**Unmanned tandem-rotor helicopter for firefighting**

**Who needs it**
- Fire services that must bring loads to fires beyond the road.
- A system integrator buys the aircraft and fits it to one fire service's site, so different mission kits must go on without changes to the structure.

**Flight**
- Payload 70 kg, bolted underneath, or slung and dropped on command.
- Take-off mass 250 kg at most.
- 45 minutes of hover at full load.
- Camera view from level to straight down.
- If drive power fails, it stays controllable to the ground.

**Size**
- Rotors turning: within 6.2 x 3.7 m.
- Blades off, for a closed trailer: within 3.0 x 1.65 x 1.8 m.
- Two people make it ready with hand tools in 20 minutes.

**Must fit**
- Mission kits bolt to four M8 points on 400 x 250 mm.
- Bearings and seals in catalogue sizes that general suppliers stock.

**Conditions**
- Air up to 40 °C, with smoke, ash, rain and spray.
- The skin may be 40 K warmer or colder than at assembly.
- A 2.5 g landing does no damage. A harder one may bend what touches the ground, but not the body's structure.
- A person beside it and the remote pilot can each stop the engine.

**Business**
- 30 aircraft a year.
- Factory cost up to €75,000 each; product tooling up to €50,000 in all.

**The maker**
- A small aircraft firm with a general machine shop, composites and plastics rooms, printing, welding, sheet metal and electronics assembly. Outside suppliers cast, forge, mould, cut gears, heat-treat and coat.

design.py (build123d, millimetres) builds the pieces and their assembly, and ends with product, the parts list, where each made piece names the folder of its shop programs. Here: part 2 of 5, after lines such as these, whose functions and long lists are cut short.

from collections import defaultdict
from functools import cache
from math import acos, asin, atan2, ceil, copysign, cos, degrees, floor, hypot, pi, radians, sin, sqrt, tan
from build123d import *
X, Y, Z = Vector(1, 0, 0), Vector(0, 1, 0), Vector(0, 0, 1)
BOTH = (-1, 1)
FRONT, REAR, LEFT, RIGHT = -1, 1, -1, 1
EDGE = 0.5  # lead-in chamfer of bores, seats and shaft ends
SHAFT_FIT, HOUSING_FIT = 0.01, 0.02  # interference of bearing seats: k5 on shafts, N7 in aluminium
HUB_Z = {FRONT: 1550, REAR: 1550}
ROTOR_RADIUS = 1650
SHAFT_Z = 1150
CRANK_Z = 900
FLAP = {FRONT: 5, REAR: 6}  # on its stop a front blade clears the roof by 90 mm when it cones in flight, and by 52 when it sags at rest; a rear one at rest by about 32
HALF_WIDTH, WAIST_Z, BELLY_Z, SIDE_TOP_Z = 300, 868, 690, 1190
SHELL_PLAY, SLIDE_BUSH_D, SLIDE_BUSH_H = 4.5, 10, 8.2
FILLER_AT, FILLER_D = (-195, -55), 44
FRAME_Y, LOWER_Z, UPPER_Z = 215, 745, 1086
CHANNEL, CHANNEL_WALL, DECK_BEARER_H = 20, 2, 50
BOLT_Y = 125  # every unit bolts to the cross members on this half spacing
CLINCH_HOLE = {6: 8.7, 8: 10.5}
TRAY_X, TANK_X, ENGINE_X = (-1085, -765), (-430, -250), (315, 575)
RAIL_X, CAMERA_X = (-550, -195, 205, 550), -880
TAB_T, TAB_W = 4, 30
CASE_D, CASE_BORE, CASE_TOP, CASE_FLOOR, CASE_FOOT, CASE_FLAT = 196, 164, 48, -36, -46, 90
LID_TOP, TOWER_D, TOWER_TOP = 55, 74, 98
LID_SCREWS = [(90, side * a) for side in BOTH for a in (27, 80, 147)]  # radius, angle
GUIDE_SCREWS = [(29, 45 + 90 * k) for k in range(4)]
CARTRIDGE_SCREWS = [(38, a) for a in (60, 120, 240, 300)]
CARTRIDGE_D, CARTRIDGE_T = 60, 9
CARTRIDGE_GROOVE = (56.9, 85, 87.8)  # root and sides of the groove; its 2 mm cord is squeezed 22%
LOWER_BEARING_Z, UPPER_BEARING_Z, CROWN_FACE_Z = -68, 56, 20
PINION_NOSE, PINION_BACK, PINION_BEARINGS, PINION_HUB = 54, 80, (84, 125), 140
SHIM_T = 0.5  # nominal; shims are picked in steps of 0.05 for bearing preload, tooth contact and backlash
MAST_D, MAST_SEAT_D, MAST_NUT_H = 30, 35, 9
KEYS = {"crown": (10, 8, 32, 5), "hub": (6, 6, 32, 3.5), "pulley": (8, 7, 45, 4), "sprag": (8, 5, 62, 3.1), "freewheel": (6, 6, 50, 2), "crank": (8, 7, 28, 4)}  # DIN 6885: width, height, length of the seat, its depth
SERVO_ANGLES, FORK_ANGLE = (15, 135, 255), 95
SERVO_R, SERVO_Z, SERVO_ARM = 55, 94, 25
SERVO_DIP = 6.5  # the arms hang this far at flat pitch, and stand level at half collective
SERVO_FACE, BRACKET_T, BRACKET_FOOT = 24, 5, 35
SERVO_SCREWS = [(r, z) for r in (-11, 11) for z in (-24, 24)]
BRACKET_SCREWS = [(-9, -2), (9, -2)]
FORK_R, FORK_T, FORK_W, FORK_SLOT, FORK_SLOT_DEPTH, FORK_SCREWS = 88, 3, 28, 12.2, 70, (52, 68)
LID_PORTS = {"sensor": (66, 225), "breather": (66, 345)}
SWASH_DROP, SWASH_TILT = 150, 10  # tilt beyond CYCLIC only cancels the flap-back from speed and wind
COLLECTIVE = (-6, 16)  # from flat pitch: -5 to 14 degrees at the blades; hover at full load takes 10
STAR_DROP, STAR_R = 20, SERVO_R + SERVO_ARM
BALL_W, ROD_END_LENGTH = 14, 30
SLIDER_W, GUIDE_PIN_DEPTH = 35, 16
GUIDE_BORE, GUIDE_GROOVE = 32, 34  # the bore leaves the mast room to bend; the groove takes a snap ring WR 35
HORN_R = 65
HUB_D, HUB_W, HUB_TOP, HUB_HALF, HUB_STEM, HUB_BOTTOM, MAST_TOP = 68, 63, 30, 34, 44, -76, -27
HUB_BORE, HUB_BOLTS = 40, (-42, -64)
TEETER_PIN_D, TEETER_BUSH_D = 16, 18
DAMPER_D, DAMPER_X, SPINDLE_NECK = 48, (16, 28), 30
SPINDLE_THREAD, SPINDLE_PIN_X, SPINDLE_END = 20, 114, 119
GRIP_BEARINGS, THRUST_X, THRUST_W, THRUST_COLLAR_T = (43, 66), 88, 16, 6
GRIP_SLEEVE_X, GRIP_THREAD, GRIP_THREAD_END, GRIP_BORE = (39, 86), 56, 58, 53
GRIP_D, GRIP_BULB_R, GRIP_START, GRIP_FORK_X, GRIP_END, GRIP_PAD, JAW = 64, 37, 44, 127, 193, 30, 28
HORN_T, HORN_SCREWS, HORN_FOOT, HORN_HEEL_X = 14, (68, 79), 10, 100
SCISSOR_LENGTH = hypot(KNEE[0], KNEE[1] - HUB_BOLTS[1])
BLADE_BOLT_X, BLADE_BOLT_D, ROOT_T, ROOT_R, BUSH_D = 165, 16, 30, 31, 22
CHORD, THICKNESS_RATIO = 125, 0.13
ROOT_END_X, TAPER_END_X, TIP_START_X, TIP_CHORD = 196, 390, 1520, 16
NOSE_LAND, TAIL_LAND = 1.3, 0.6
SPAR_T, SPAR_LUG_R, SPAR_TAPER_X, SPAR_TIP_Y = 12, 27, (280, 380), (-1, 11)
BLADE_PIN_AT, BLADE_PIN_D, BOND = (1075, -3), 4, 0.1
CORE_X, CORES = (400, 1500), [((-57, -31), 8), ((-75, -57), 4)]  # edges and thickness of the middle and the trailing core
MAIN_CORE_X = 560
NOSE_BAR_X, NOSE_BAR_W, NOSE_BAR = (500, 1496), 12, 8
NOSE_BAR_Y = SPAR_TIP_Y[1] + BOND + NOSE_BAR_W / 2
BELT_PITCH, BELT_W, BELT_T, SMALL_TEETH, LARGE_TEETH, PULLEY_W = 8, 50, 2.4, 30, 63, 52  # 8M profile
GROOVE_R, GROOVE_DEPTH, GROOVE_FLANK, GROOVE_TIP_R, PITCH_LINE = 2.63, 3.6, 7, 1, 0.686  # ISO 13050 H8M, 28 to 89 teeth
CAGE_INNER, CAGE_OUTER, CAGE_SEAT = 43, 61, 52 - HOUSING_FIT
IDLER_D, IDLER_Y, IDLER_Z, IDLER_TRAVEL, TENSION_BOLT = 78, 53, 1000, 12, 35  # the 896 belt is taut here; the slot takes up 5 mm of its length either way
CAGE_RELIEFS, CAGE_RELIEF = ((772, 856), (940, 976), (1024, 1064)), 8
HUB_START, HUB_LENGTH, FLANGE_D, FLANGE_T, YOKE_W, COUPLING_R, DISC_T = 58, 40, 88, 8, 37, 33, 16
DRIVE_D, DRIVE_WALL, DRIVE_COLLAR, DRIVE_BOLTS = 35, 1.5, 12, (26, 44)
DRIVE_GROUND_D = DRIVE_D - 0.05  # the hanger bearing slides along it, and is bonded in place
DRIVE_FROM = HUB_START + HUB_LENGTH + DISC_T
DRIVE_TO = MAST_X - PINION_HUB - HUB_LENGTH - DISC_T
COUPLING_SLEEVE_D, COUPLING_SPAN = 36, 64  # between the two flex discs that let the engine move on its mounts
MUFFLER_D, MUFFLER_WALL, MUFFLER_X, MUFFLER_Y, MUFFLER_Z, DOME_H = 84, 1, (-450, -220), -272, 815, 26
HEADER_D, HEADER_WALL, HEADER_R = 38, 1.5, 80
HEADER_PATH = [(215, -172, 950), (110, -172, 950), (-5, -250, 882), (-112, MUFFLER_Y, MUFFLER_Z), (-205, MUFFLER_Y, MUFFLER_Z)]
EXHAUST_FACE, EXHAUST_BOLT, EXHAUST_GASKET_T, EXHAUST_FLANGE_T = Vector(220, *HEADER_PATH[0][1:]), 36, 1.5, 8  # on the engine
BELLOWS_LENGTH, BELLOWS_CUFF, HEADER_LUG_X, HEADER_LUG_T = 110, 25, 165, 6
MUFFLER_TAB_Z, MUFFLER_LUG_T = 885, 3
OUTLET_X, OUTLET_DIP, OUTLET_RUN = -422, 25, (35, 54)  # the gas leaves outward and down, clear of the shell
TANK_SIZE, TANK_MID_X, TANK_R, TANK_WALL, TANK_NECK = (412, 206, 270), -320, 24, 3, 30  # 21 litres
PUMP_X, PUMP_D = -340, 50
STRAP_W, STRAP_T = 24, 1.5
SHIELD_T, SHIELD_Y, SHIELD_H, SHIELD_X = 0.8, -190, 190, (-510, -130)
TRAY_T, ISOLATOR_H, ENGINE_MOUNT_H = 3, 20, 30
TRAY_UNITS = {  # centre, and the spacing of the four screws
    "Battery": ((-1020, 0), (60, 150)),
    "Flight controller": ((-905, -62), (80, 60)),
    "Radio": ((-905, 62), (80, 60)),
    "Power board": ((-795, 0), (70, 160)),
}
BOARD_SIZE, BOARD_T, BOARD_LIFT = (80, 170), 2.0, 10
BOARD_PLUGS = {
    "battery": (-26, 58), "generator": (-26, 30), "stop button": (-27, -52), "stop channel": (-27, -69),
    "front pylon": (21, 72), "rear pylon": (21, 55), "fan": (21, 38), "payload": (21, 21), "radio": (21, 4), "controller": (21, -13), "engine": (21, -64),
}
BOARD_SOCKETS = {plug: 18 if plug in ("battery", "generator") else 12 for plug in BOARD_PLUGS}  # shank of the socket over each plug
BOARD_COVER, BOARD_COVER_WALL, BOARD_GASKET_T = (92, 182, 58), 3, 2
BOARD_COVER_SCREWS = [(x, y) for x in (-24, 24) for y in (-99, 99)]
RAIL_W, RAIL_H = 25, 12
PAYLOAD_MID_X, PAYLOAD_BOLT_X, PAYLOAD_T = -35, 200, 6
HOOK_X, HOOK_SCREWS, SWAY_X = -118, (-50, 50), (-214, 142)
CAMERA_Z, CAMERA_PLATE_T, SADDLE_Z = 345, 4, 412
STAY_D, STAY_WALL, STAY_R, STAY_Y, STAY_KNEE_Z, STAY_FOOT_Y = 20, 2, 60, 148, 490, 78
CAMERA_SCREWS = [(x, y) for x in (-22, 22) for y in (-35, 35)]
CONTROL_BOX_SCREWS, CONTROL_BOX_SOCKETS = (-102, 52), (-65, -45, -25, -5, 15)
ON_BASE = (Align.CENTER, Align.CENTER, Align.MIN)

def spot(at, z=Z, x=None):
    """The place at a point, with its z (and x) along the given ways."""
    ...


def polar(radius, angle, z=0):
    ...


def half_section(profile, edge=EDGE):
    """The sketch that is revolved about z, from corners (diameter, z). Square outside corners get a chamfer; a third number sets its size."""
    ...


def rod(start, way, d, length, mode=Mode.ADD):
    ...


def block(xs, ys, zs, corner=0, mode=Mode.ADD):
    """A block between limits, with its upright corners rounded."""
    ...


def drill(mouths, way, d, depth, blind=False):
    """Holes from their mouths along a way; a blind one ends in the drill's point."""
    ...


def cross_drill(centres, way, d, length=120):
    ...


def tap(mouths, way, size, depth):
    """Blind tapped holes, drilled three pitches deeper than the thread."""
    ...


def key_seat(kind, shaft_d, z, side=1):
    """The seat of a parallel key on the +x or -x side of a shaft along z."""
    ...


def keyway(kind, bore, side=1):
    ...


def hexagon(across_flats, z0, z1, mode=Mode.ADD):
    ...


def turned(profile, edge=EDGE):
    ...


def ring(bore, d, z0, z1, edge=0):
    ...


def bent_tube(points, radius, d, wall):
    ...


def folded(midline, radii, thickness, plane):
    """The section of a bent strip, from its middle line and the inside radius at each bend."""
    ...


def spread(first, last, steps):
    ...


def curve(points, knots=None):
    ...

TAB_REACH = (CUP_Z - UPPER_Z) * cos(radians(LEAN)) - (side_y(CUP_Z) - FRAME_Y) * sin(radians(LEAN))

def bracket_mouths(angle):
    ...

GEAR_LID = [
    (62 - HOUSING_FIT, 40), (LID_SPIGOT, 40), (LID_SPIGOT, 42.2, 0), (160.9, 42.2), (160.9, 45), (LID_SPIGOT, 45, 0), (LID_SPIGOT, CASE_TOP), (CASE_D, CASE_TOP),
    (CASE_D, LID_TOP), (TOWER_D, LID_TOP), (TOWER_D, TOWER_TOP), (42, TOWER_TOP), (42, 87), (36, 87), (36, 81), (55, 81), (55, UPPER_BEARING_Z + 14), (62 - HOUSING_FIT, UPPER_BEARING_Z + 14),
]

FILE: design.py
def make_gear_lid():
    """Its lip takes the rotor's lift from the upper bearing."""
    with BuildPart() as lid:
        revolve(half_section(GEAR_LID), Axis.Z)
        drill([polar(*p, LID_TOP) for p in LID_SCREWS], -Z, 6.6, 10)
        drill([polar(*p, LID_TOP) for p in LID_PORTS.values()], -Z, 8, 20)
        tap([mouth for angle in SERVO_ANGLES for mouth in bracket_mouths(angle)] + [polar(r, FORK_ANGLE, LID_TOP) for r in FORK_SCREWS], -Z, 5, 9)
        tap([polar(*p, TOWER_TOP) for p in GUIDE_SCREWS], -Z, 4, 9)
    return lid.part


def mast_profile(end):
    top = HUB_Z[end] - SHAFT_Z + MAST_TOP
    nut, seat = UPPER_BEARING_Z + 14, MAST_SEAT_D + SHAFT_FIT
    return [
        (0, LOWER_BEARING_Z), (seat, LOWER_BEARING_Z), (seat, LOWER_BEARING_Z + 14), (41, LOWER_BEARING_Z + 14), (41, CROWN_FACE_Z),
        (seat, CROWN_FACE_Z), (seat, nut - 5), (MAST_SEAT_D, nut - 3), (MAST_SEAT_D, nut + 9, 1), (MAST_D - 0.03, nut + 9), (MAST_D - 0.03, top, 1), (0, top),
    ]


def mast(end):
    with BuildPart() as shaft:
        revolve(half_section(mast_profile(end)), Axis.Z)
        for side in BOTH:
            key_seat("crown", MAST_SEAT_D, (CROWN_FACE_Z + UPPER_BEARING_Z) / 2, side)
        cross_drill([(0, 0, HUB_Z[end] - SHAFT_Z + z) for z in HUB_BOLTS], Y, 8.1)
    return shaft.part


def make_mast():
    """Alike at both ends."""
    return mast(REAR)


SHAFT_SEAT = 25 + SHAFT_FIT


def hub_end(start):
    """The end of a shaft that takes a coupling hub, a washer and an M16 x 1.5 nut."""
    shoulder = start + HUB_LENGTH - 1
    return [(SHAFT_SEAT, start - 0.5), (21.98, start - 0.5), (21.98, shoulder - 2), (13.6, shoulder - 2), (13.6, shoulder + 1), (16, shoulder + 1, 0), (16, shoulder + 15, 1), (0, shoulder + 15)]


HUB_KEY = 18  # from a hub's nose to the middle of its key


def pinion_housing_profile():
    inner, outer = PINION_BEARINGS
    pilot, seat, (root, near, far) = CARTRIDGE_D - 0.04, 47 - HOUSING_FIT, CARTRIDGE_GROOVE
    return [
        (seat, inner - 1), (pilot, inner - 1), (pilot, near, 0), (root, near), (root, far), (pilot, far, 0), (pilot, CASE_FLAT),
        (90, CASE_FLAT), (90, CASE_FLAT + CARTRIDGE_T), (58, CASE_FLAT + CARTRIDGE_T), (58, outer + 27), (seat, outer + 27), (seat, outer), (42, outer), (42, inner + 15), (seat, inner + 15),
    ]


def make_pinion_housing():
    with BuildPart() as housing:
        revolve(half_section(pinion_housing_profile()), Axis.Z)
        drill([polar(*p, CASE_FLAT) for p in CARTRIDGE_SCREWS], Z, 6.6, CARTRIDGE_T)
    return housing.part


def make_preload_sleeve():
    return ring(25.2, 31, PINION_BEARINGS[0] + 15, PINION_BEARINGS[1] - SHIM_T, EDGE)


# ---------------------------------------------------------------- controls


def swash_z(end):
    return HUB_Z[end] - SWASH_DROP - SHAFT_Z


def guide_profile(end):
    low, high = (swash_z(end) + way * SLIDER_W / 2 + travel for way, travel in zip(BOTH, COLLECTIVE))
    return [
        (GUIDE_BORE, TOWER_TOP - 3), (41.95, TOWER_TOP - 3), (41.95, TOWER_TOP), (70, TOWER_TOP), (70, TOWER_TOP + 5), (39, TOWER_TOP + 5), (39, low),
        (34.94, low), (34.94, high, 0), (GUIDE_GROOVE, high), (GUIDE_GROOVE, high + 1.6), (34.94, high + 1.6, 0), (34.94, high + 5), (GUIDE_BORE, high + 5),
    ]


def swash_guide(end):
    """The swashplate's ball slides on it, between the shoulder and a circlip."""
    with BuildPart() as guide:
        revolve(half_section(guide_profile(end)), Axis.Z)
        drill([polar(*p, TOWER_TOP) for p in GUIDE_SCREWS], Z, 4.5, 5)
    return guide.part


def make_swash_guide():
    return swash_guide(REAR)


def fork_height(end):
    return swash_z(end) - STAR_DROP - LID_TOP + 38


def fork_line(end):
    return [(FORK_SCREWS[0] - 9, FORK_T / 2), (FORK_R, FORK_T / 2), (FORK_R, fork_height(end))], [4]


def guide_fork(end):
    """Keeps the fixed star from turning."""
    height = fork_height(end)
    with BuildPart() as fork:
        extrude(folded(*fork_line(end), FORK_T, Plane.XZ), FORK_W / 2, both=True)
        with BuildSketch(Plane((FORK_R, 0, height), x_dir=Z, z_dir=X)):
            SlotOverall(2 * FORK_SLOT_DEPTH, FORK_SLOT)
        extrude(amount=FORK_T, both=True, mode=Mode.SUBTRACT)
        drill([(r, 0, 0) for r in FORK_SCREWS], Z, 5.5, FORK_T)
    return fork.part


def make_guide_fork():
    return guide_fork(REAR)


def make_guide_shoe():
    """Rides in the fork, while the fixed star's pin slides through it."""
    return turned([(8.1, -5), (18, -5), (18, -3, 0), (12, -3), (12, 3), (18, 3, 0), (18, 5), (8.1, 5)])


def make_servo_bracket():
    """Stands on the lid; y runs along the servo's shaft."""
    axis = SERVO_Z - LID_TOP
    with BuildPart() as bracket:
        block((-17, 17), (SERVO_FACE - BRACKET_T, SERVO_FACE), (0, axis + 31))
        block((-17, 17), (SERVO_FACE - BRACKET_FOOT, SERVO_FACE), (0, BRACKET_T))
        with BuildSketch(Plane((0, SERVO_FACE, axis + 31), x_dir=Z, z_dir=-Y)):
            SlotCenterToCenter(62, 13)
        extrude(amount=BRACKET_T, mode=Mode.SUBTRACT)
        drill([(r, SERVO_FACE, axis + z) for r, z in SERVO_SCREWS], -Y, 4.5, BRACKET_T)
        drill([(r, t, 0) for r, t in BRACKET_SCREWS], Z, 5.5, BRACKET_T)
    return bracket.part


def star(hub_d, reach, angles):
    """A disc with square-ended arms."""
    with BuildSketch() as outline:
        Circle(hub_d / 2)
        for angle in angles:
            Rectangle(reach, 14, rotation=angle, align=(Align.MIN, Align.CENTER))
        fillet([v for v in outline.vertices() if abs(hypot(v.X, v.Y) - hub_d / 2) < 0.01 and abs(v.Y) > 0.01], 6.5 if reach - hub_d / 2 > 10 else 5.5)
    return outline.sketch


BALL_SEAT, STAR_SPIGOT, STAR_SEAT = 62 - HOUSING_FIT, 70 + SHAFT_FIT, 90 - HOUSING_FIT
FIXED_STAR = [
    (BALL_SEAT, -27), (150, -27, 0), (150, -13, 0), (75, -13), (75, -5), (STAR_SPIGOT, -5), (STAR_SPIGOT, 5, 0), (67, 5), (67, 7.6), (STAR_SPIGOT, 7.6, 0), (STAR_SPIGOT, 13),
    (58, 13), (58, 11), (BALL_SEAT, 11), (BALL_SEAT, -11, 0), (65, -11), (65, -13.1), (BALL_SEAT, -13.1, 0),
]
ROTATING_STAR = [(STAR_SEAT, -10.5), (120, -10.5, 0), (120, 8, 0), (85, 8), (85, 5), (STAR_SEAT, 5), (STAR_SEAT, -5, 0), (93.5, -5), (93.5, -8.1), (STAR_SEAT, -8.1, 0)]
LINK_ANGLES = (0, 90, 270)  # the scissor, then the two pitch links


def make_fixed_star():
    reach = STAR_R - BALL_W / 2
    with BuildPart() as plate:
        revolve(half_section(FIXED_STAR), Axis.Z)
        extrude(star(108, reach, (*SERVO_ANGLES, FORK_ANGLE)), 30, both=True, mode=Mode.INTERSECT)
        for angle in SERVO_ANGLES:
            tap([polar(reach, angle, -STAR_DROP)], -polar(1, angle), 6, 13)
        drill([polar(reach, FORK_ANGLE, -STAR_DROP)], -polar(1, FORK_ANGLE), 8, GUIDE_PIN_DEPTH)
    return plate.part


def make_rotating_star():
    reach = HORN_R - BALL_W / 2
    with BuildPart() as plate:
        revolve(half_section(ROTATING_STAR), Axis.Z)
        extrude(star(101, reach, (*LINK_ANGLES, 180)), 30, both=True, mode=Mode.INTERSECT)
        for angle in LINK_ANGLES:
            drill([polar(reach, angle)], -polar(1, angle), 6, 15)
    return plate.part


def link_rod(body, stud):
    """A rod with an M6 stud at each end."""
    half = [(9, body / 2), (4.6, body / 2), (4.6, body / 2 + 2), (6, body / 2 + 2, 0), (6, body / 2 + stud, 0.7), (0, body / 2 + stud)]
    return turned([(d, -z, *rest) for d, z, *rest in half[::-1]] + half)


def pushrod_length(end):
    return swash_z(end) - STAR_DROP - SERVO_Z + SERVO_DIP


def make_pushrod():
    return link_rod(pushrod_length(REAR) - 2 * ROD_END_LENGTH, 12)


def make_pitch_link():
    return link_rod(SWASH_DROP - 2 * ROD_END_LENGTH - 14, 19)


def make_scissor_arm():
    """Straddles the hub's stem, and drives the rotating star."""
    inner = HUB_STEM / 2 + 0.2
    with BuildPart() as arm:
        with BuildSketch() as plan:
            half = [(31, inner), (-9, inner), (-9, inner + 7.6), (36, inner + 7.6), (54, 10), (SCISSOR_LENGTH + 7, 10), (SCISSOR_LENGTH + 7, 3.6), (SCISSOR_LENGTH - 13, 3.6)]
            Polygon(*[(x, -y) for x, y in half], *half[::-1], align=None)
            fillet([v for v in plan.vertices() if 30 < v.X < 54.5], 7)
            fillet([v for v in plan.vertices() if abs(v.Y) < 4 and v.X < SCISSOR_LENGTH], 3.2)
        extrude(amount=8, both=True)
        cross_drill([(0, 0, 0)], Y, 11)
        cross_drill([(SCISSOR_LENGTH, 0, 0)], Y, 6)
    return arm.part


def make_pivot_bush():
    return turned([(8.1, 0), (10.95, 0), (10.95, 8), (15, 8), (15, 10), (8.1, 10)], 0.3)


# ---------------------------------------------------------------- rotor head


def make_hub():
    with BuildPart() as hub:
        with BuildSketch(Plane.YZ) as section:
            Circle(HUB_D / 2)
            Rectangle(HUB_STEM, -HUB_BOTTOM, align=(Align.CENTER, Align.MAX))
            fillet([v for v in section.vertices() if HUB_BOTTOM < v.Y < -1], 9)
            with Locations((0, HUB_TOP)):
                Rectangle(HUB_W, HUB_TOP - HUB_BOTTOM, align=(Align.CENTER, Align.MAX), mode=Mode.INTERSECT)
        extrude(amount=HUB_HALF, both=True)
        with BuildSketch(Plane.XY.offset(HUB_BOTTOM)):
            Rectangle(100, 100)
            RectangleRounded(HUB_STEM, HUB_STEM, 13, mode=Mode.SUBTRACT)
        extrude(amount=-HUB_BOTTOM - 31, mode=Mode.SUBTRACT)
        cross_drill([(0, 0, 0)], X, HUB_BORE)
        for way in BOTH:
            drill([X * way * HUB_HALF], -X * way, DAMPER_D, HUB_HALF - DAMPER_X[0])
        drill([(0, 0, HUB_BOTTOM)], Z, MAST_D, MAST_TOP - HUB_BOTTOM)
        mouths = [e for e in hub.edges().filter_by(GeomType.CIRCLE) if e.is_closed and (abs(e.arc_center.X) > HUB_HALF - 0.1 or e.arc_center.Z < HUB_BOTTOM + 0.1)]
        chamfer(mouths, EDGE)
        cross_drill([(0, 0, 0)], Y, TEETER_BUSH_D)
        cross_drill([(0, 0, z) for z in HUB_BOLTS], Y, 8.1)
        drill([(0, 0, HUB_TOP)], -Z, 6, 14)  # grease nipple
    return hub.part


SPINDLE_SHOULDER = GRIP_SLEEVE_X[1]
SPINDLE_HALF = [
    (36, 11), (SPINDLE_NECK, 15), (SPINDLE_NECK, GRIP_BEARINGS[0]), (SHAFT_SEAT, GRIP_BEARINGS[0]), (SHAFT_SEAT, SPINDLE_SHOULDER),
    (17.7, SPINDLE_SHOULDER), (17.7, SPINDLE_SHOULDER + 3), (SPINDLE_THREAD, SPINDLE_SHOULDER + 3, 0), (SPINDLE_THREAD, SPINDLE_END, 1), (0, SPINDLE_END),
]
SPINDLE = [(d, -z, *rest) for d, z, *rest in SPINDLE_HALF[::-1]] + SPINDLE_HALF


def make_spindle():
    """Carries both grips; the teeter pin is pressed through it."""
    with BuildPart() as spindle:
        revolve(half_section(SPINDLE), Axis.Z)
        cross_drill([(0, 0, 0)], Y, TEETER_PIN_D)
        cross_drill([Z * way * SPINDLE_PIN_X for way in BOTH], Y, 3)
    return spindle.part


COLLAR_X = (THRUST_X + THRUST_W, THRUST_X + THRUST_W + THRUST_COLLAR_T)
SPINDLE_NUT_FLATS = 30


def spindle_nut_profile(bore=SPINDLE_THREAD):
    lead_in = (SPINDLE_THREAD - bore) / 2 + EDGE
    return [(bore, SPINDLE_SHOULDER, lead_in), (29.98, SPINDLE_SHOULDER), (29.98, COLLAR_X[0]), (51, COLLAR_X[0]), (51, COLLAR_X[1]), (34, COLLAR_X[1]), (34, SPINDLE_END - 1), (bore, SPINDLE_END - 1, lead_in)]


def make_spindle_nut():
    """Centres and backs the thrust bearing. It is torqued onto the spindle's shoulder, then drilled with it and pinned"""
    with BuildPart() as collar:
        revolve(half_section(spindle_nut_profile()), Axis.Z)
        with BuildSketch(Plane.XY.offset(COLLAR_X[1])):
            Circle(SPINDLE_NUT_FLATS)
            RegularPolygon(SPINDLE_NUT_FLATS / 2, 6, major_radius=False, mode=Mode.SUBTRACT)
        extrude(amount=SPINDLE_END - COLLAR_X[1], mode=Mode.SUBTRACT)
        cross_drill([Z * SPINDLE_PIN_X], Y, 3)
    return collar.part


def grip_sleeve_profile():
    (start, stop), (inner, outer), seat, pilot = GRIP_SLEEVE_X, GRIP_BEARINGS, 38 - HOUSING_FIT, GRIP_BORE - 0.03
    return [
        (40, start), (GRIP_D, start), (GRIP_D, GRIP_START), (53.7, GRIP_START), (53.7, GRIP_START + 3), (GRIP_THREAD, GRIP_START + 3, 0), (GRIP_THREAD, GRIP_THREAD_END, 1),
        (pilot, GRIP_THREAD_END), (pilot, stop), (seat, stop), (seat, outer), (34, outer), (34, inner + 20), (seat, inner + 20), (seat, inner), (40, inner),
    ]


def make_grip_sleeve():
    """Holds the needle bearings, and hands the blade's pull to the thrust bearing. It is screwed into its grip and drilled with it; the horn's screws lock it"""
    with BuildPart() as sleeve:
        revolve(half_section(grip_sleeve_profile()), Axis.Z)
        drill([(0, GRIP_BORE / 2, z) for z in HORN_SCREWS], -Y, 5, 10)
        for way in BOTH:
            drill([(way * GRIP_D / 2, 0, (GRIP_SLEEVE_X[0] + GRIP_START) / 2)], -X * way, 3, 4, blind=True)  # hook spanner
    return sleeve.part


def flap_stop(end):
    """Shuts a damper in; at full flap the spindle's neck lies along its tapered bore."""
    flap, outside = radians(FLAP[end]), DAMPER_D + 0.06
    near, far = ((ceil(20 * (SPINDLE_NECK / cos(flap) + 2 * x * tan(flap))) / 20, x) for x in (DAMPER_X[1], HUB_HALF))
    return turned([near, (outside, DAMPER_X[1]), (outside, HUB_HALF), far])


def make_front_flap_stop():
    return flap_stop(FRONT)


def make_rear_flap_stop():
    return flap_stop(REAR)


def grip_blank(thread_bore=GRIP_THREAD):
    """The grip as turned: a barrel with a blind bore for the bearings, and a solid bulb about the blade bolt."""
    flare = polar(GRIP_BULB_R, -6) + Y * BLADE_BOLT_X
    lip = (sqrt(GRIP_BULB_R**2 - (GRIP_END - BLADE_BOLT_X) ** 2), GRIP_END)
    relief, shoulder, bottom = (GRIP_THREAD_END + 1, GRIP_THREAD_END + 4), COLLAR_X[1] + 0.5, SPINDLE_END + 2
    bore = [
        (0, GRIP_START), (GRIP_THREAD + 1, GRIP_START), (thread_bore, GRIP_START + (GRIP_THREAD + 1 - thread_bore) / 2), (thread_bore, relief[0]), (GRIP_THREAD + 0.4, relief[0]),
        (GRIP_THREAD + 0.4, relief[1]), (GRIP_BORE, relief[1]), (GRIP_BORE, shoulder), (37, shoulder), (37, bottom), (0, bottom),
    ]
    with BuildPart() as blank:
        with BuildSketch(Plane.XZ):
            with BuildLine():
                Polyline(lip, (0, GRIP_END), (0, GRIP_START), (GRIP_D / 2 - EDGE, GRIP_START), (GRIP_D / 2, GRIP_START + EDGE), (GRIP_D / 2, 115), flare)
                RadiusArc(flare, lip, -GRIP_BULB_R)
            make_face()
        revolve(axis=Axis.Z)
        revolve(half_section(bore, 0), Axis.Z, mode=Mode.SUBTRACT)
    return blank.part


def make_grip():
    """z runs along the span, x along the blade bolt, y toward the horn. Both jaws are 13 thick, and lie on the blade's root."""
    with BuildPart() as grip:
        add(grip_blank())
        with BuildSketch(Plane.XZ):
            with Locations((0, GRIP_FORK_X), *[(way * (JAW + ROOT_T / 2 + 0.05), GRIP_FORK_X) for way in BOTH]):
                RectangleRounded(ROOT_T + 0.1, 100, 6.2, align=(Align.CENTER, Align.MIN))
        extrude(amount=50, both=True, mode=Mode.SUBTRACT)
        toe = HORN_SCREWS[0] - 9.5
        with BuildSketch(Plane((0, GRIP_PAD, (toe + HORN_HEEL_X) / 2), x_dir=Z, z_dir=Y)):
            SlotCenterToCenter(HORN_HEEL_X - toe, HORN_T + 0.05)  # keys the horn against the link's force
        extrude(amount=10, mode=Mode.SUBTRACT)
        drill([(0, GRIP_PAD, z) for z in HORN_SCREWS], -Y, 5.5, 6)
        cross_drill([(0, 0, BLADE_BOLT_X)], X, BLADE_BOLT_D)
    return grip.part


def make_pitch_horn():
    """Brings the pitch link's ball onto the teeter axis."""
    first, last = HORN_SCREWS
    face = BALL_W / 2
    with BuildPart() as horn:
        with BuildSketch() as plan:
            Polygon(
                (first - 9.5, GRIP_PAD), (HORN_HEEL_X, GRIP_PAD), (HORN_HEEL_X, GRIP_PAD + 5), (last + 7.5, GRIP_PAD + HORN_FOOT), (first - 8, GRIP_PAD + HORN_FOOT),
                (face + 13, HORN_R - 2), (face + 13, HORN_R + 7),
                (face, HORN_R + 7), (face, HORN_R - 8), (first - 17, GRIP_PAD + 3.5), (first - 9.5, GRIP_PAD + 2.5), align=None,
            )
            fillet([v for v in plan.vertices() if min(abs(v.Y - HORN_R + 2), abs(v.X - first + 8)) < 0.01], 7)
        extrude(amount=HORN_T / 2, both=True)
        drill([(x, GRIP_PAD, 0) for x in HORN_SCREWS], Y, 5.5, HORN_FOOT)
        drill([(face, HORN_R, 0)], X, 6, 16)
    return horn.part


def make_thrust_shim():
    return ring(31, GRIP_BORE - 0.4, 0, THRUST_X - GRIP_SLEEVE_X[1])


def blade_section(x, nose_y, chord, side, root=False):
    """Half the section at x: a symmetric four-digit aerofoil with a land at both edges, or the root's rectangle."""
    points = []
    for k in range(17):
        s = 1 - cos(pi / 2 * (k + 1.2) / 17.2)
        half = 5 * THICKNESS_RATIO * CHORD * (0.2969 * sqrt(s) - 0.126 * s - 0.3516 * s**2 + 0.2843 * s**3 - 0.1036 * s**4)
        points.append((s, half))
    first, start = points[0]
    outline = []
    for s, half in points:
        along = (s - first) / (1 - first)
        land = NOSE_LAND + (TAIL_LAND - NOSE_LAND) * along
        height = ROOT_T / 2 if root else land + (half - start * (1 - along)) * chord / CHORD
        outline.append(Vector(x, nose_y - chord * along, side * height))
    corners = [outline[-1], Vector(x, nose_y - chord, 0), Vector(x, nose_y, 0), outline[0]]
    return Face(Wire([curve(outline), *(Edge.make_line(a, b) for a, b in zip(corners, corners[1:]))]))


def spar_edge(x):
    """The spar's trailing edge, which tapers toward the tip."""
    return SPAR_TIP_Y[0] - (SPAR_LUG_R + SPAR_TIP_Y[0]) * (CORE_X[1] - x) / (CORE_X[1] - SPAR_TAPER_X[0])


def spar_plan(pocket=False):
    """The spar's outline, or that of the pocket which it shares with the main core."""
    (taper, narrow), tip, lead, back = SPAR_TAPER_X, CORE_X[1], SPAR_TIP_Y[1], CORES[0][0][1]
    behind = [(MAIN_CORE_X, spar_edge(MAIN_CORE_X)), (MAIN_CORE_X, back), (tip, back)] if pocket else [(tip, SPAR_TIP_Y[0])]
    with BuildSketch() as plan:
        Polygon((BLADE_BOLT_X, -SPAR_LUG_R), (taper, -SPAR_LUG_R), *behind, (tip, lead), (narrow, lead), (taper, SPAR_LUG_R), (BLADE_BOLT_X, SPAR_LUG_R), align=None)
        fillet([v for v in plan.vertices() if abs(v.X - narrow) < 0.01], 200)
        fillet([v for v in plan.vertices() if v.X > MAIN_CORE_X - 1], 3.2)
        with Locations((BLADE_BOLT_X, 0)):
            Circle(SPAR_LUG_R)
        if pocket:
            offset(amount=2 * BOND)
    return plan.sketch


def blade_skin(side):
    """Half a blade: x along the span from the mast, the leading edge at +y, the bond face on z = 0."""
    tip = []
    for t in spread(0, 1, 8):
        sweep_back = (CHORD - TIP_CHORD) * (1 - cos(1.35 * t)) / (1 - cos(1.35))
        tip.append(blade_section(TIP_START_X + (ROTOR_RADIUS - TIP_START_X) * sin(1.35 * t) / sin(1.35), ROOT_R - sweep_back, CHORD - sweep_back, side))
    with BuildPart() as skin:
        loft([blade_section(ROOT_END_X, ROOT_R, 2 * ROOT_R, side, root=True), blade_section(TAPER_END_X, ROOT_R, CHORD, side), tip[0]], ruled=True)
        loft(tip)
        with BuildSketch():
            with Locations((BLADE_BOLT_X, 0)):
                Circle(ROOT_R)
                Rectangle(ROOT_END_X - BLADE_BOLT_X, 2 * ROOT_R, align=(Align.MIN, Align.CENTER))
        extrude(amount=side * ROOT_T / 2)
        extrude(spar_plan(pocket=True), SPAR_T / 2 + BOND, both=True, mode=Mode.SUBTRACT)
        for (back, _), thickness in CORES:
            block(CORE_X, (back, 0), (-thickness / 2 - BOND, thickness / 2 + BOND), 3.2, Mode.SUBTRACT)
        block((NOSE_BAR_X[0] - 4, CORE_X[1]), (0, NOSE_BAR_Y + NOSE_BAR_W / 2 + BOND), (-NOSE_BAR / 2 - BOND, NOSE_BAR / 2 + BOND), 3.2, Mode.SUBTRACT)
        cross_drill([(BLADE_BOLT_X, 0, 0)], Z, BUSH_D + 2 * BOND)
        cross_drill([BLADE_PIN_AT], Z, BLADE_PIN_D + BOND)
    return skin.part


def make_upper_blade_half():
    return blade_skin(1)


def make_lower_blade_half():
    return blade_skin(-1)


def make_blade_spar():
    """Runs in one piece from the root bush to the tip, and carries the blade's whole pull"""
    with BuildPart() as spar:
        extrude(spar_plan(), SPAR_T / 2, both=True)
        cross_drill([(BLADE_BOLT_X, 0, 0)], Z, BUSH_D)
        cross_drill([BLADE_PIN_AT], Z, BLADE_PIN_D)
    return spar.part


def make_blade_core():
    start, stop, back = MAIN_CORE_X + 0.5, CORE_X[1] - 0.5, CORES[0][0][1] + 0.3
    with BuildPart() as core:
        with BuildSketch() as plan:
            Polygon((start, back), (stop, back), (stop, spar_edge(stop) - 0.3), (start, spar_edge(start) - 0.3), align=None)
            fillet(plan.vertices(), 3.2)
        extrude(amount=SPAR_T / 2, both=True)
    return core.part


def core_strip(ys, thickness):
    with BuildPart() as core:
        block((CORE_X[0] + 0.5, CORE_X[1] - 0.5), (ys[0] + 0.3, ys[1] - 0.3), (-thickness / 2, thickness / 2), 3.2)
    return core.part


def make_middle_core():
    return core_strip(*CORES[0])


def make_trailing_core():
    return core_strip(*CORES[1])


def make_nose_bar():
    """Brings the centre of mass of the blade's outer sections forward to 28% of the chord. It is bonded on all four sides, at 0.3 MPa."""
    with BuildPart() as bar:
        block(NOSE_BAR_X, (NOSE_BAR_Y - NOSE_BAR_W / 2, NOSE_BAR_Y + NOSE_BAR_W / 2), (-NOSE_BAR / 2, NOSE_BAR / 2))
    return bar.part


def make_root_bush():
    return ring(BLADE_BOLT_D, BUSH_D + 0.04, -ROOT_T / 2, ROOT_T / 2, EDGE)


# ---------------------------------------------------------------- belt stage and shafts


def pulley_d(teeth):
    return round(teeth * BELT_PITCH / pi - 2 * PITCH_LINE, 2)


def groove_centre(teeth):
    return X * (pulley_d(teeth) / 2 - GROOVE_DEPTH + GROOVE_R)


def pulley_teeth(teeth):
    """Round-bottomed grooves that open toward the rim, between teeth with rounded tips."""
    feet = [polar(GROOVE_R, side * (90 + GROOVE_FLANK)) for side in BOTH]
    mouths = [foot + polar(GROOVE_DEPTH, side * GROOVE_FLANK) for foot, side in zip(feet, BOTH)]
    with BuildSketch(mode=Mode.PRIVATE) as groove:
        with BuildLine():
            ThreePointArc(feet[0], -X * GROOVE_R, feet[1])
            Polyline(feet[0], *mouths, feet[1])
        make_face()
    with BuildSketch(mode=Mode.PRIVATE) as section:
        Circle(pulley_d(teeth) / 2)
        with PolarLocations(groove_centre(teeth).X, teeth):
            add(groove.sketch, mode=Mode.SUBTRACT)
        fillet(section.vertices().group_by(SortBy.DISTANCE)[-1], GROOVE_TIP_R)
    return section.sketch


SMALL_PULLEY = [(25, -PULLEY_W / 2), (pulley_d(SMALL_TEETH), -PULLEY_W / 2), (pulley_d(SMALL_TEETH), PULLEY_W / 2), (25, PULLEY_W / 2)]
FREEWHEEL_SEAT = 61.97
LARGE_PULLEY = [
    (FREEWHEEL_SEAT, -PULLEY_W / 2), (pulley_d(LARGE_TEETH), -PULLEY_W / 2), (pulley_d(LARGE_TEETH), PULLEY_W / 2), (FREEWHEEL_SEAT, PULLEY_W / 2),
    (FREEWHEEL_SEAT, 11), (54, 11), (54, -11), (FREEWHEEL_SEAT, -11),
]


def make_small_pulley():
    with BuildPart() as pulley:
        revolve(half_section(SMALL_PULLEY), Axis.Z)
        extrude(pulley_teeth(SMALL_TEETH), PULLEY_W, both=True, mode=Mode.INTERSECT)
        keyway("pulley", 25)
    return pulley.part


def make_large_pulley():
    """Runs on two sprag freewheels, so that the rotors can autorotate."""
    with BuildPart() as pulley:
        revolve(half_section(LARGE_PULLEY), Axis.Z)
        extrude(pulley_teeth(LARGE_TEETH), PULLEY_W, both=True, mode=Mode.INTERSECT)
        cross_drill([polar(55, 20 + 40 * k) for k in range(9)], Z, 25)
        keyway("freewheel", 62)
    return pulley.part


def make_pulley_flange():
    return ring(25.3, 88, 0, 1)


def make_pulley_spacer():
    return ring(25.1, 33, PULLEY_W / 2 + 1, CAGE_INNER, EDGE)


CENTRE_HALF = [(29.99, PULLEY_W / 2 + 1), (SHAFT_SEAT, PULLEY_W / 2 + 1), *hub_end(HUB_START)]
CENTRE_SHAFT = [(d, -z, *rest) for d, z, *rest in CENTRE_HALF[::-1]] + CENTRE_HALF
INPUT_SHAFT = [(0, -HUB_START - 5), (32, -HUB_START - 5), (32, -HUB_START), (SHAFT_SEAT, -HUB_START), *hub_end(HUB_START)]


def make_centre_shaft():
    with BuildPart() as shaft:
        revolve(half_section(CENTRE_SHAFT), Axis.Z)
        key_seat("sprag", 30, 0)
        for end in BOTH:
            key_seat("hub", 22, end * (HUB_START + HUB_KEY))
    return shaft.part


def make_input_shaft():
    with BuildPart() as shaft:
        revolve(half_section(INPUT_SHAFT), Axis.Z)
        key_seat("pulley", 25, 0)
        key_seat("hub", 22, HUB_START + HUB_KEY)
    return shaft.part


def coupling_arms():
    """Cuts a flange to two tapped arms; the screws of the other flange pass beside them."""
    block((-FLANGE_D, FLANGE_D), (-YOKE_W / 2, YOKE_W / 2), (-100, 100), mode=Mode.INTERSECT)
    cross_drill([polar(COUPLING_R, a) for a in (0, 180)], Z, 8)


COUPLING_HUB = [(22, 0), (32, 0, 0), (35, 3), (35, HUB_LENGTH - FLANGE_T), (FLANGE_D, HUB_LENGTH - FLANGE_T), (FLANGE_D, HUB_LENGTH), (22, HUB_LENGTH)]
DRIVE_SPIGOT = DRIVE_D - 2 * DRIVE_WALL - 0.2
SHAFT_END = [(25, 0), (FLANGE_D, 0), (FLANGE_D, FLANGE_T), (DRIVE_D, FLANGE_T), (DRIVE_D, DRIVE_COLLAR), (DRIVE_SPIGOT, DRIVE_COLLAR), (DRIVE_SPIGOT, 56), (25, 56)]
COUPLING_SLEEVE = [
    (DRIVE_SPIGOT + 0.04, 0), (FLANGE_D, 0), (FLANGE_D, FLANGE_T), (COUPLING_SLEEVE_D, FLANGE_T),
    (COUPLING_SLEEVE_D, COUPLING_SPAN - DRIVE_COLLAR), (DRIVE_SPIGOT + 0.04, COUPLING_SPAN - DRIVE_COLLAR),
]


def make_coupling_hub():
    with BuildPart() as hub:
        revolve(half_section(COUPLING_HUB), Axis.Z)
        coupling_arms()
        keyway("hub", 22)
    return hub.part


def make_shaft_end():
    with BuildPart() as flange:
        revolve(half_section(SHAFT_END), Axis.Z)
        coupling_arms()
        cross_drill([(0, 0, z) for z in DRIVE_BOLTS], polar(1, 45), 6.1)
    return flange.part


def make_coupling_sleeve():
    """The engine's shaft end slides into it, so that the last bolts of the drive go in from above."""
    with BuildPart() as sleeve:
        revolve(half_section(COUPLING_SLEEVE), Axis.Z)
        coupling_arms()
        cross_drill([(0, 0, COUPLING_SPAN - z) for z in DRIVE_BOLTS], polar(1, 45), 6.1)
    return sleeve.part


def make_drive_tube():
    length = DRIVE_TO - DRIVE_FROM
    with BuildPart() as tube:
        add(ring(DRIVE_D - 2 * DRIVE_WALL, DRIVE_GROUND_D, DRIVE_COLLAR, length - DRIVE_COLLAR))
        cross_drill([(0, 0, z) for z in DRIVE_BOLTS], polar(1, 45), 6.1)
        cross_drill([(0, 0, length - z) for z in DRIVE_BOLTS], polar(1, -45), 6.1)
    return tube.part


HANGER_RISE = SHAFT_Z - UPPER_Z - CHANNEL / 2


def make_shaft_hanger():
    """Bridges a cross member; the drive shaft runs along z through its rubber-lined eye."""
    foot = 10 - HANGER_RISE
    with BuildPart() as hanger:
        with BuildSketch() as outline:
            half = [(BOLT_Y + 12, -HANGER_RISE), (BOLT_Y + 12, foot), (48, foot), (28, 0)]
            Polygon(*half, *[(-x, y) for x, y in half[::-1]], align=None)
            Circle(34)
            fillet([v for v in outline.vertices() if 25 < abs(v.X) < 50 and v.Y < -1], 12)
            Circle(27.5, mode=Mode.SUBTRACT)
        extrude(amount=8, both=True)
        drill([(side * BOLT_Y, foot, 0) for side in BOTH], -Y, 9, 10)
    return hanger.part

def make_cage_plate():
    """x runs across the aircraft and y up; the inner face is z = 0."""
    thick = CAGE_OUTER - CAGE_INNER
    wide = BOLT_Y + 14
    with BuildPart() as plate:
        with BuildSketch() as outline:
            half = [(0, CRANK_Z - 70), (wide - 34, LOWER_Z - 14), (wide, LOWER_Z - 14), (wide, LOWER_Z + 14), (52, CRANK_Z - 30), (IDLER_Y + 32, IDLER_Z - 26), (IDLER_Y + 32, IDLER_Z + 26), (wide, UPPER_Z - 16), (wide, UPPER_Z + 14), (24, SHAFT_Z + 40)]
            Polygon(*half, *[(-x, y) for x, y in half[:0:-1]], align=None)
            window = [(22, CRANK_Z + 44), (IDLER_Y - 24, IDLER_Z + 12), (92, UPPER_Z - 4), (36, SHAFT_Z - 42)]
            Polygon(*window, *[(-x, y) for x, y in window[::-1]], align=None, mode=Mode.SUBTRACT)
            fillet(outline.vertices(), 11)
            with Locations((IDLER_Y, IDLER_Z), (-IDLER_Y, IDLER_Z)):
                SlotCenterToCenter(IDLER_TRAVEL, 12.2, mode=Mode.SUBTRACT)
        extrude(amount=thick)
        for band in CAGE_RELIEFS:
            block((-wide, wide), band, (0, CAGE_RELIEF), mode=Mode.SUBTRACT)
        seats = [(0, CRANK_Z, 0), (0, SHAFT_Z, 0)]
        drill(seats, Z, CAGE_SEAT, 15)
        drill(seats, Z, 45, thick)
        chamfer([e for e in plate.edges().filter_by(GeomType.CIRCLE) if abs(e.radius - CAGE_SEAT / 2) < 0.01 and e.arc_center.Z < 0.01], EDGE)
        drill([(side * BOLT_Y, z, 0) for side in BOTH for z in (LOWER_Z, UPPER_Z)], Z, 8.5, thick)
        for side in BOTH:
            drill([(side * (IDLER_Y + 32), IDLER_Z, thick / 2)], -X * side, 6, 24)  # tension screw
    return plate.part


def make_cage_spacer():
    with BuildPart() as spacer:
        revolve(half_section([(0, -CAGE_INNER), (20, -CAGE_INNER), (20, CAGE_INNER), (0, CAGE_INNER)]), Axis.Z)
        for end in BOTH:
            tap([Z * end * CAGE_INNER], -Z * end, 8, 20)
    return spacer.part


IDLER_SEAT = 32 - HOUSING_FIT
IDLER_ROLLER = [(IDLER_SEAT, -28), (IDLER_D, -28), (IDLER_D, 28), (IDLER_SEAT, 28), (IDLER_SEAT, 18), (27, 18), (27, -18), (IDLER_SEAT, -18)]


def make_idler_roller():
    """Runs on the back of the slack span, and is no smaller than the small pulley."""
    with BuildPart() as roller:
        revolve(half_section(IDLER_ROLLER), Axis.Z)
        cross_drill([polar(27.5, 40 * k) for k in range(9)], Z, 15)
    return roller.part


def make_idler_axle():
    half = [(16, 18), (12, 18), (12, CAGE_OUTER + 16, 1), (0, CAGE_OUTER + 16)]
    return turned([(d, -z, *rest) for d, z, *rest in half[::-1]] + half)


def make_idler_spacer():
    return turned([(12.2, 28), (16.5, 28), (16.5, 31), (22, 34), (22, CAGE_INNER), (12.2, CAGE_INNER)])


# ---------------------------------------------------------------- exhaust, fuel, trays, payload


def make_header():
    return bent_tube(HEADER_PATH, HEADER_R, HEADER_D, HEADER_WALL)


def exhaust_oval(bore, thickness):
    with BuildPart() as oval:
        with BuildSketch():
            SlotOverall(2 * EXHAUST_BOLT + 22, 54)
            Circle(bore / 2, mode=Mode.SUBTRACT)
            with Locations((-EXHAUST_BOLT, 0), (EXHAUST_BOLT, 0)):
                Circle(4.5, mode=Mode.SUBTRACT)
        extrude(amount=thickness)
    return oval.part


def make_exhaust_flange():
    return exhaust_oval(HEADER_D + 0.2, EXHAUST_FLANGE_T)


HEADER_DROP = Vector(0, HEADER_PATH[0][1] + FRAME_Y, HEADER_PATH[0][2] - UPPER_Z)  # from the upper left longeron
HEADER_SKEW = asin((TAB_T + HEADER_LUG_T) / 2 / HEADER_DROP.length)


def header_tab_spot():
    """The lug that lies on this tab points at the header's axis."""
    return spot((HEADER_LUG_X, -FRAME_Y, UPPER_Z), X.cross(HEADER_DROP), HEADER_DROP) * Rot(0, -degrees(HEADER_SKEW), 0)


def make_header_lug():
    """Carries the header next to the bellows; its slot lets the hot pipe grow toward the engine"""
    with BuildPart() as lug:
        with BuildSketch() as outline:
            with Locations((-14, 0)):
                Rectangle(HEADER_DROP.length * cos(HEADER_SKEW) - HEADER_D / 2 - TAB_REACH + 14, 36, align=(Align.MIN, Align.CENTER))
            fillet(outline.vertices().group_by(Axis.X)[0], 10)
            SlotCenterToCenter(11, SLIDE_BUSH_D + 0.6, rotation=90, mode=Mode.SUBTRACT)
        extrude(amount=HEADER_LUG_T)
    return lug.part


def muffler_spot():
    return spot((0, MUFFLER_Y, MUFFLER_Z), X, Y)


def outlet_spot():
    return spot(Z * OUTLET_X, polar(1, 180 + OUTLET_DIP))


def make_muffler_shell():
    with BuildPart() as shell:
        add(ring(MUFFLER_D - 2 * MUFFLER_WALL, MUFFLER_D, *MUFFLER_X))
        drill([Z * OUTLET_X], polar(1, 180 + OUTLET_DIP), HEADER_D + 0.1, MUFFLER_D)
    return shell.part


DOME_R = 17.5


def muffler_end(hole_d):
    """Spun; the clamped face is z = 0, the rim is welded to the shell."""
    middle = (MUFFLER_D - MUFFLER_WALL) / 2
    with BuildPart() as dome:
        revolve(folded([(hole_d / 2, -MUFFLER_WALL / 2), (middle, -MUFFLER_WALL / 2), (middle, DOME_H)], [DOME_R], MUFFLER_WALL, Plane.XZ), Axis.Z)
    return dome.part


def make_muffler_dome():
    return muffler_end(HEADER_D + 0.2)


def make_muffler_cap():
    return muffler_end(0)


def make_tailpipe():
    return ring(HEADER_D - 2 * HEADER_WALL, HEADER_D, *OUTLET_RUN)


def make_muffler_baffle():
    with BuildPart() as baffle:
        with BuildSketch():
            Circle(MUFFLER_D / 2 - MUFFLER_WALL - 0.1)
            with PolarLocations(29, 10):
                Circle(6, mode=Mode.SUBTRACT)
        extrude(amount=MUFFLER_WALL)
    return baffle.part


def make_muffler_lug():
    """Sits on the muffler's shell; x runs across the aircraft and y up."""
    eye = (-FRAME_Y - TAB_REACH - MUFFLER_Y, MUFFLER_TAB_Z - MUFFLER_Z)
    with BuildPart() as lug:
        with BuildSketch() as outline:
            Polygon((-22, 25), (16, 25), (eye[0] + 11, eye[1] + 11), (eye[0] - 11, eye[1] + 11), align=None)
            fillet(outline.vertices().group_by(Axis.Y)[-1], 8)
            Circle(MUFFLER_D / 2, mode=Mode.SUBTRACT)
            with Locations(eye):
                Circle(3.3, mode=Mode.SUBTRACT)
        extrude(amount=MUFFLER_LUG_T)
    return lug.part


SHIELD_LINE = [(14 - BOLT_Y, SHIELD_T / 2), (SHIELD_Y, SHIELD_T / 2), (SHIELD_Y, SHIELD_H)], [1.5]


def make_heat_shield():
    with BuildPart() as shield:
        extrude(folded(*SHIELD_LINE, SHIELD_T, Plane.YZ.offset(SHIELD_X[0])), SHIELD_X[1] - SHIELD_X[0], dir=X)
        drill([(x, -BOLT_Y, 0) for x in TANK_X], Z, 9, SHIELD_T)
    return shield.part


def tank_body(inset):
    length, width, height = TANK_SIZE
    with BuildPart() as body:
        with Locations((TANK_MID_X, 0, height / 2)):
            Box(length - 2 * inset, width - 2 * inset, height - 2 * inset)
        fillet(body.edges(), TANK_R - inset)
        with BuildPart():  # the sump keys the tank between its two cross members
            with Locations((sum(TANK_X) / 2, 0, 6)):
                Box(TANK_X[1] - TANK_X[0] - CHANNEL - 3 - 2 * inset, 120 - 2 * inset, 48 - 2 * inset)
            fillet(edges(), 10 - inset)
        rod((*FILLER_AT, height - 20), Z, FILLER_D - 2 * inset, 20 + TANK_NECK - inset)
        fillet([edge for face in body.faces() for root in face.inner_wires() for edge in root.edges()], 1.5 + inset)
    return body.part


def make_tank():
    with BuildPart() as tank:
        add(tank_body(0))
        add(tank_body(TANK_WALL), mode=Mode.SUBTRACT)
        drill([(*FILLER_AT, TANK_SIZE[2] + TANK_NECK)], -Z, 32, 10)
        drill([(PUMP_X, 0, TANK_SIZE[2])], -Z, PUMP_D, 10)
    return tank.part


def strap_line():
    """The middle line of a tank strap, and the inside radius of its bends."""
    y, z = (TANK_SIZE[1] + STRAP_T) / 2 + 0.3, TANK_SIZE[2] + STRAP_T / 2
    half = [(BOLT_Y + 14, STRAP_T / 2), (y, STRAP_T / 2), (y, z)]
    return [(-a, b) for a, b in half] + half[::-1], [2, TANK_R, TANK_R, 2]


def make_tank_strap():
    with BuildPart() as strap:
        extrude(folded(*strap_line(), STRAP_T, Plane.YZ), STRAP_W / 2, both=True)
        drill([(0, side * BOLT_Y, 0) for side in BOTH], Z, 9, STRAP_T)
    return strap.part


def unit_screws(unit, placed=True):
    (x, y), (along, across) = TRAY_UNITS[unit]
    rows = (-1, 0, 1) if unit == "Power board" else BOTH
    return [Vector(x * placed + i * along / 2, y * placed + j * across / 2) for i in BOTH for j in rows]


def make_avionics_tray():
    with BuildPart() as tray:
        block((TRAY_X[0] - 18, TRAY_X[1] + 20), (-BOLT_Y - 18, BOLT_Y + 18), (0, TRAY_T), 15)
        drill([(x, side * BOLT_Y, 0) for x in TRAY_X for side in BOTH], Z, 9, TRAY_T)
        for unit in TRAY_UNITS:
            drill(unit_screws(unit), Z, 3.4 if unit == "Power board" else 4.5, TRAY_T)
        drill([Vector(TRAY_UNITS["Power board"][0]) + at for at in BOARD_COVER_SCREWS], Z, 4.5, TRAY_T)
    return tray.part


def make_power_board():
    """Fuses the 28 V branches; two relays in series cut ignition and fuel pump when the stop loop opens."""
    with BuildPart() as board:
        Box(*BOARD_SIZE, BOARD_T, align=ON_BASE)
        drill(unit_screws("Power board", placed=False), Z, 3.2, BOARD_T)
        drill([(x - 3.2, y + side * 6.2) for x, y in BOARD_PLUGS.values() if x > 0 for side in BOTH], Z, 3, BOARD_T)  # pegs of the Mega-Fit outlets
    return board.part


def board_cover_rim(z0, z1, inside_top):
    length, width = (size / 2 for size in BOARD_COVER[:2])
    block((-length, length), (-width, width), (z0, z1), 6)
    block((BOARD_COVER_WALL - length, length - BOARD_COVER_WALL), (BOARD_COVER_WALL - width, width - BOARD_COVER_WALL), (z0, inside_top), 3, Mode.SUBTRACT)


def make_board_cover():
    """Keeps rain and spray off the power board. Its feet stop on the tray when the gasket is squeezed by a third."""
    _, width, height = BOARD_COVER
    with BuildPart() as cover:
        board_cover_rim(BOARD_GASKET_T, height, height - 5)
        fillet(cover.edges().group_by(Axis.Z)[-1], 2)
        for x, y in BOARD_COVER_SCREWS:
            wall, toe = copysign(width / 2, y), y + copysign(7, y)
            block((x - 8, x + 8), sorted((wall - copysign(2, y), toe)), (BOARD_GASKET_T, 8), 1.5)
            block((x - 8, x + 8), sorted((wall + copysign(1, y), toe)), (0, BOARD_GASKET_T), 1.5)
        drill(BOARD_COVER_SCREWS, Z, 4.5, 8)
        for plug, d in BOARD_SOCKETS.items():
            drill([(*BOARD_PLUGS[plug], height)], -Z, d + 0.3, 5)
    return cover.part


def make_board_gasket():
    with BuildPart() as gasket:
        board_cover_rim(0, BOARD_GASKET_T, BOARD_GASKET_T)
    return gasket.part


def make_payload_rail():
    with BuildPart() as rail:
        Box(2 * RAIL_X[-1] + 40, RAIL_W, RAIL_H, align=ON_BASE)
        drill([(x, 0, 0) for x in RAIL_X], Z, 9, RAIL_H)
        drill([(PAYLOAD_MID_X + end * PAYLOAD_BOLT_X, 0, 0) for end in BOTH], Z, 8, RAIL_H)
    return rail.part


def make_payload_plate():
    """The payload face: four M8 on 400 x 250."""
    with BuildPart() as plate:
        with BuildSketch():
            with Locations((PAYLOAD_MID_X, 0)):
                RectangleRounded(2 * PAYLOAD_BOLT_X + 36, 2 * BOLT_Y + 32, 14)
                with GridLocations(2 * PAYLOAD_BOLT_X, 2 * BOLT_Y, 2, 2):
                    Circle(4.5, mode=Mode.SUBTRACT)
            with Locations((40, 64), (40, -64)):
                RectangleRounded(200, 80, 18, mode=Mode.SUBTRACT)
            with Locations((HOOK_X, 74), (HOOK_X, -74)):
                RectangleRounded(70, 60, 18, mode=Mode.SUBTRACT)
            with Locations(*[(RAIL_X[1], side * BOLT_Y) for side in BOTH]):
                Circle(7.5, mode=Mode.SUBTRACT)  # for the heads of the rails' screws
            with Locations(*[(HOOK_X + x, 0) for x in HOOK_SCREWS]):
                Circle(4.5, mode=Mode.SUBTRACT)
            with Locations(*[(x, 0) for x in SWAY_X]):
                Circle(6.5, mode=Mode.SUBTRACT)
        extrude(amount=PAYLOAD_T)
    return plate.part


STAY_TOP_Z, STAY_FOOT_Z = BELLY_Z - CAMERA_PLATE_T, SADDLE_Z + CAMERA_PLATE_T
STAY_PATH = [(0, STAY_Y, STAY_TOP_Z), (0, STAY_Y, STAY_KNEE_Z), (0, STAY_FOOT_Y, STAY_FOOT_Z + STAY_D / 2), (0, -STAY_FOOT_Y, STAY_FOOT_Z + STAY_D / 2), (0, -STAY_Y, STAY_KNEE_Z), (0, -STAY_Y, STAY_TOP_Z)]


def make_camera_stay():
    return bent_tube(STAY_PATH, STAY_R, STAY_D, STAY_WALL)


def make_camera_top_plate():
    with BuildPart() as plate:
        block((-32, 32), (-STAY_Y - 20, STAY_Y + 20), (0, CAMERA_PLATE_T), 12)
        drill([(0, side * BOLT_Y, 0) for side in BOTH], Z, 9, CAMERA_PLATE_T)
        drill([(0, y, 0) for y in CONTROL_BOX_SCREWS], Z, 5, CAMERA_PLATE_T)
    return plate.part


def make_camera_saddle():
    with BuildPart() as plate:
        block((-32, 32), (-55, 55), (0, CAMERA_PLATE_T), 8)
        drill([(x, y, 0) for x, y in CAMERA_SCREWS], Z, 5.5, CAMERA_PLATE_T)
    return plate.part


# ---------------------------------------------------------------- standard parts

CAP_HEADS = {3: (5.5, 2.5), 4: (7, 3), 5: (8.5, 4), 6: (10, 5), 8: (13, 6)}  # ISO 4762: head, key
BUTTON_HEADS = {4: (7.6, 2.2, 2.5), 5: (9.5, 2.75, 3), 6: (10.5, 3.3, 4)}  # ISO 7380: head, height, key
NUTS = {4: (7, 3.2, 2.2, 5), 6: (10, 5.2, 3, 7), 8: (13, 6.8, 4, 9.2), 12: (18, 10.8, 6, 14), 16: (24, 14.8, 8, 19.6)}  # flats; height of ISO 4032, of ISO 4035, of a lock nut with its collar
WASHERS = {8: (8.4, 24, 2), 12: (13, 24, 2.5), 16: (17, 30, 3)}  # ISO 7093 for M8, else ISO 7089
BEARINGS = {  # bore, outside, width, outside of the inner ring
    "NKI25": (25, 38, 20, 29),
    "6007": (35, 62, 14, 47),
    "6201": (12, 32, 10, 18.4),
    "6205": (25, 52, 15, 33.6),
    "6807": (35, 47, 7, 39),
    "6814": (70, 90, 10, 79),
    "32005": (25, 47, 15, 37),
}


def make_cap_screw(size, length):
    head, key = CAP_HEADS[size]
    with BuildPart() as screw:
        revolve(half_section([(0, -length), (size, -length, size / 10), (size, 0), (head, 0), (head, size, size / 12), (0, size)], 0), Axis.Z)
        hexagon(key, 0.45 * size, size, Mode.SUBTRACT)
    return screw.part


def make_button_screw(size, length):
    head, height, key = BUTTON_HEADS[size]
    with BuildPart() as screw:
        with BuildSketch(Plane.XZ):
            with BuildLine():
                Polyline((0.62 * key, height), (0, height), (0, -length), (0.4 * size, -length), (size / 2, 0.12 * size - length), (size / 2, 0), (head / 2, 0), (head / 2, 0.15 * height))
                RadiusArc((head / 2, 0.15 * height), (0.62 * key, height), -0.6 * head)
            make_face()
        revolve(axis=Axis.Z)
        hexagon(key, 0.4 * height, height, Mode.SUBTRACT)
    return screw.part


def make_tension_bolt():
    """ISO 4017 M6 x 35, threaded up to its head."""
    with BuildPart() as bolt:
        revolve(half_section([(0, -TENSION_BOLT), (6, -TENSION_BOLT, 0.6), (6, 0), (0, 0)], 0), Axis.Z)
        hexagon(NUTS[6][0], 0, 4)
    return bolt.part


def nut(size, height, collar=0):
    flats = NUTS[size][0]
    with BuildPart() as body:
        hexagon(flats, 0, height)
        revolve(half_section([(size, 0), (1.2 * flats, 0, 0.11 * flats), (1.2 * flats, height, 0.11 * flats), (size, height)], 0), Axis.Z, mode=Mode.INTERSECT)
        if collar:
            revolve(half_section([(size, height), (0.94 * flats, height), (0.8 * flats, collar), (size, collar)], 0), Axis.Z)
    return body.part


def make_thin_nut(size):
    return nut(size, NUTS[size][2])


def make_lock_nut(size):
    return nut(size, NUTS[size][1], NUTS[size][3])


def make_washer(size):
    bore, d, thick = WASHERS[size]
    return ring(bore, d, 0, thick)


def make_clinch_nut(size):
    body, height = {6: (11, 4), 8: (12.7, 5.5)}[size]
    return turned([(size, -0.9), (CLINCH_HOLE[size], -0.9), (CLINCH_HOLE[size], 0), (body, 0), (body, height), (size, height)], 0)


def make_nut_plate():
    return turned([(5, 0), (18, 0), (18, -1), (9, -1), (9, -6), (5, -6)], 0)


def make_dowel(d, length):
    return turned([(0, 0), (d, 0), (d, length), (0, length)], d / 10)


def make_key(kind):
    width, height, length, _ = KEYS[kind]
    with BuildPart() as key:
        with BuildSketch(Plane((0, 0, 0), x_dir=Z, z_dir=X)):
            SlotOverall(length - 0.2, width - 0.02)
        extrude(amount=height)
    return key.part


def make_inner_ring(number):
    bore, _, width, land = BEARINGS[number]
    return ring(bore, land, 0, width)


def make_outer_ring(number):
    _, d, width, land = BEARINGS[number]
    return turned([(land + 0.1, 0), (d, 0, 0.3), (d, width, 0.3), (land + 0.1, width)], 0)


def make_thrust_housing_washer():
    """With the cage of rollers."""
    return turned([(32, 0), (52, 0), (52, 4.25), (50, 4.25), (50, THRUST_W - 4.25), (32, THRUST_W - 4.25)], 0)


def make_thrust_shaft_washer():
    return ring(30, 52, THRUST_W - 4.25, THRUST_W, 0.3)


def circlip(bore, d, thick):
    with BuildPart() as clip:
        add(ring(bore, d, 0, thick))
        block((0, d), (-2.5, 2.5), (0, thick), mode=Mode.SUBTRACT)
    return clip.part


def make_guide_circlip():
    return circlip(GUIDE_GROOVE, 38.6, 1.5)


def make_star_circlip():
    return circlip(67, 78, 2.5)


def make_ball_circlip():
    return circlip(57, 65, 2)


def make_ring_circlip():
    return circlip(83, 93.5, 3)


def make_slider_ball():
    with BuildPart() as ball:
        Sphere(26.5)
        add(ring(35, 60, -SLIDER_W / 2, SLIDER_W / 2), mode=Mode.INTERSECT)
    return ball.part


def make_slider_race():
    with BuildPart() as race:
        Cylinder(31, 22)
        Sphere(26.56, mode=Mode.SUBTRACT)
    return race.part


def make_rod_end():
    """The eye lies about z; the shank points along x."""
    with BuildPart() as eye:
        Cylinder(9, 6.4)
        block((0, 14), (-3.6, 3.6), (-3.2, 3.2))
        rod((13, 0, 0), X, 10, ROD_END_LENGTH - 13)
        Sphere(6.55, mode=Mode.SUBTRACT)
        drill([(ROD_END_LENGTH, 0, 0)], -X, 6, 15)
    return eye.part
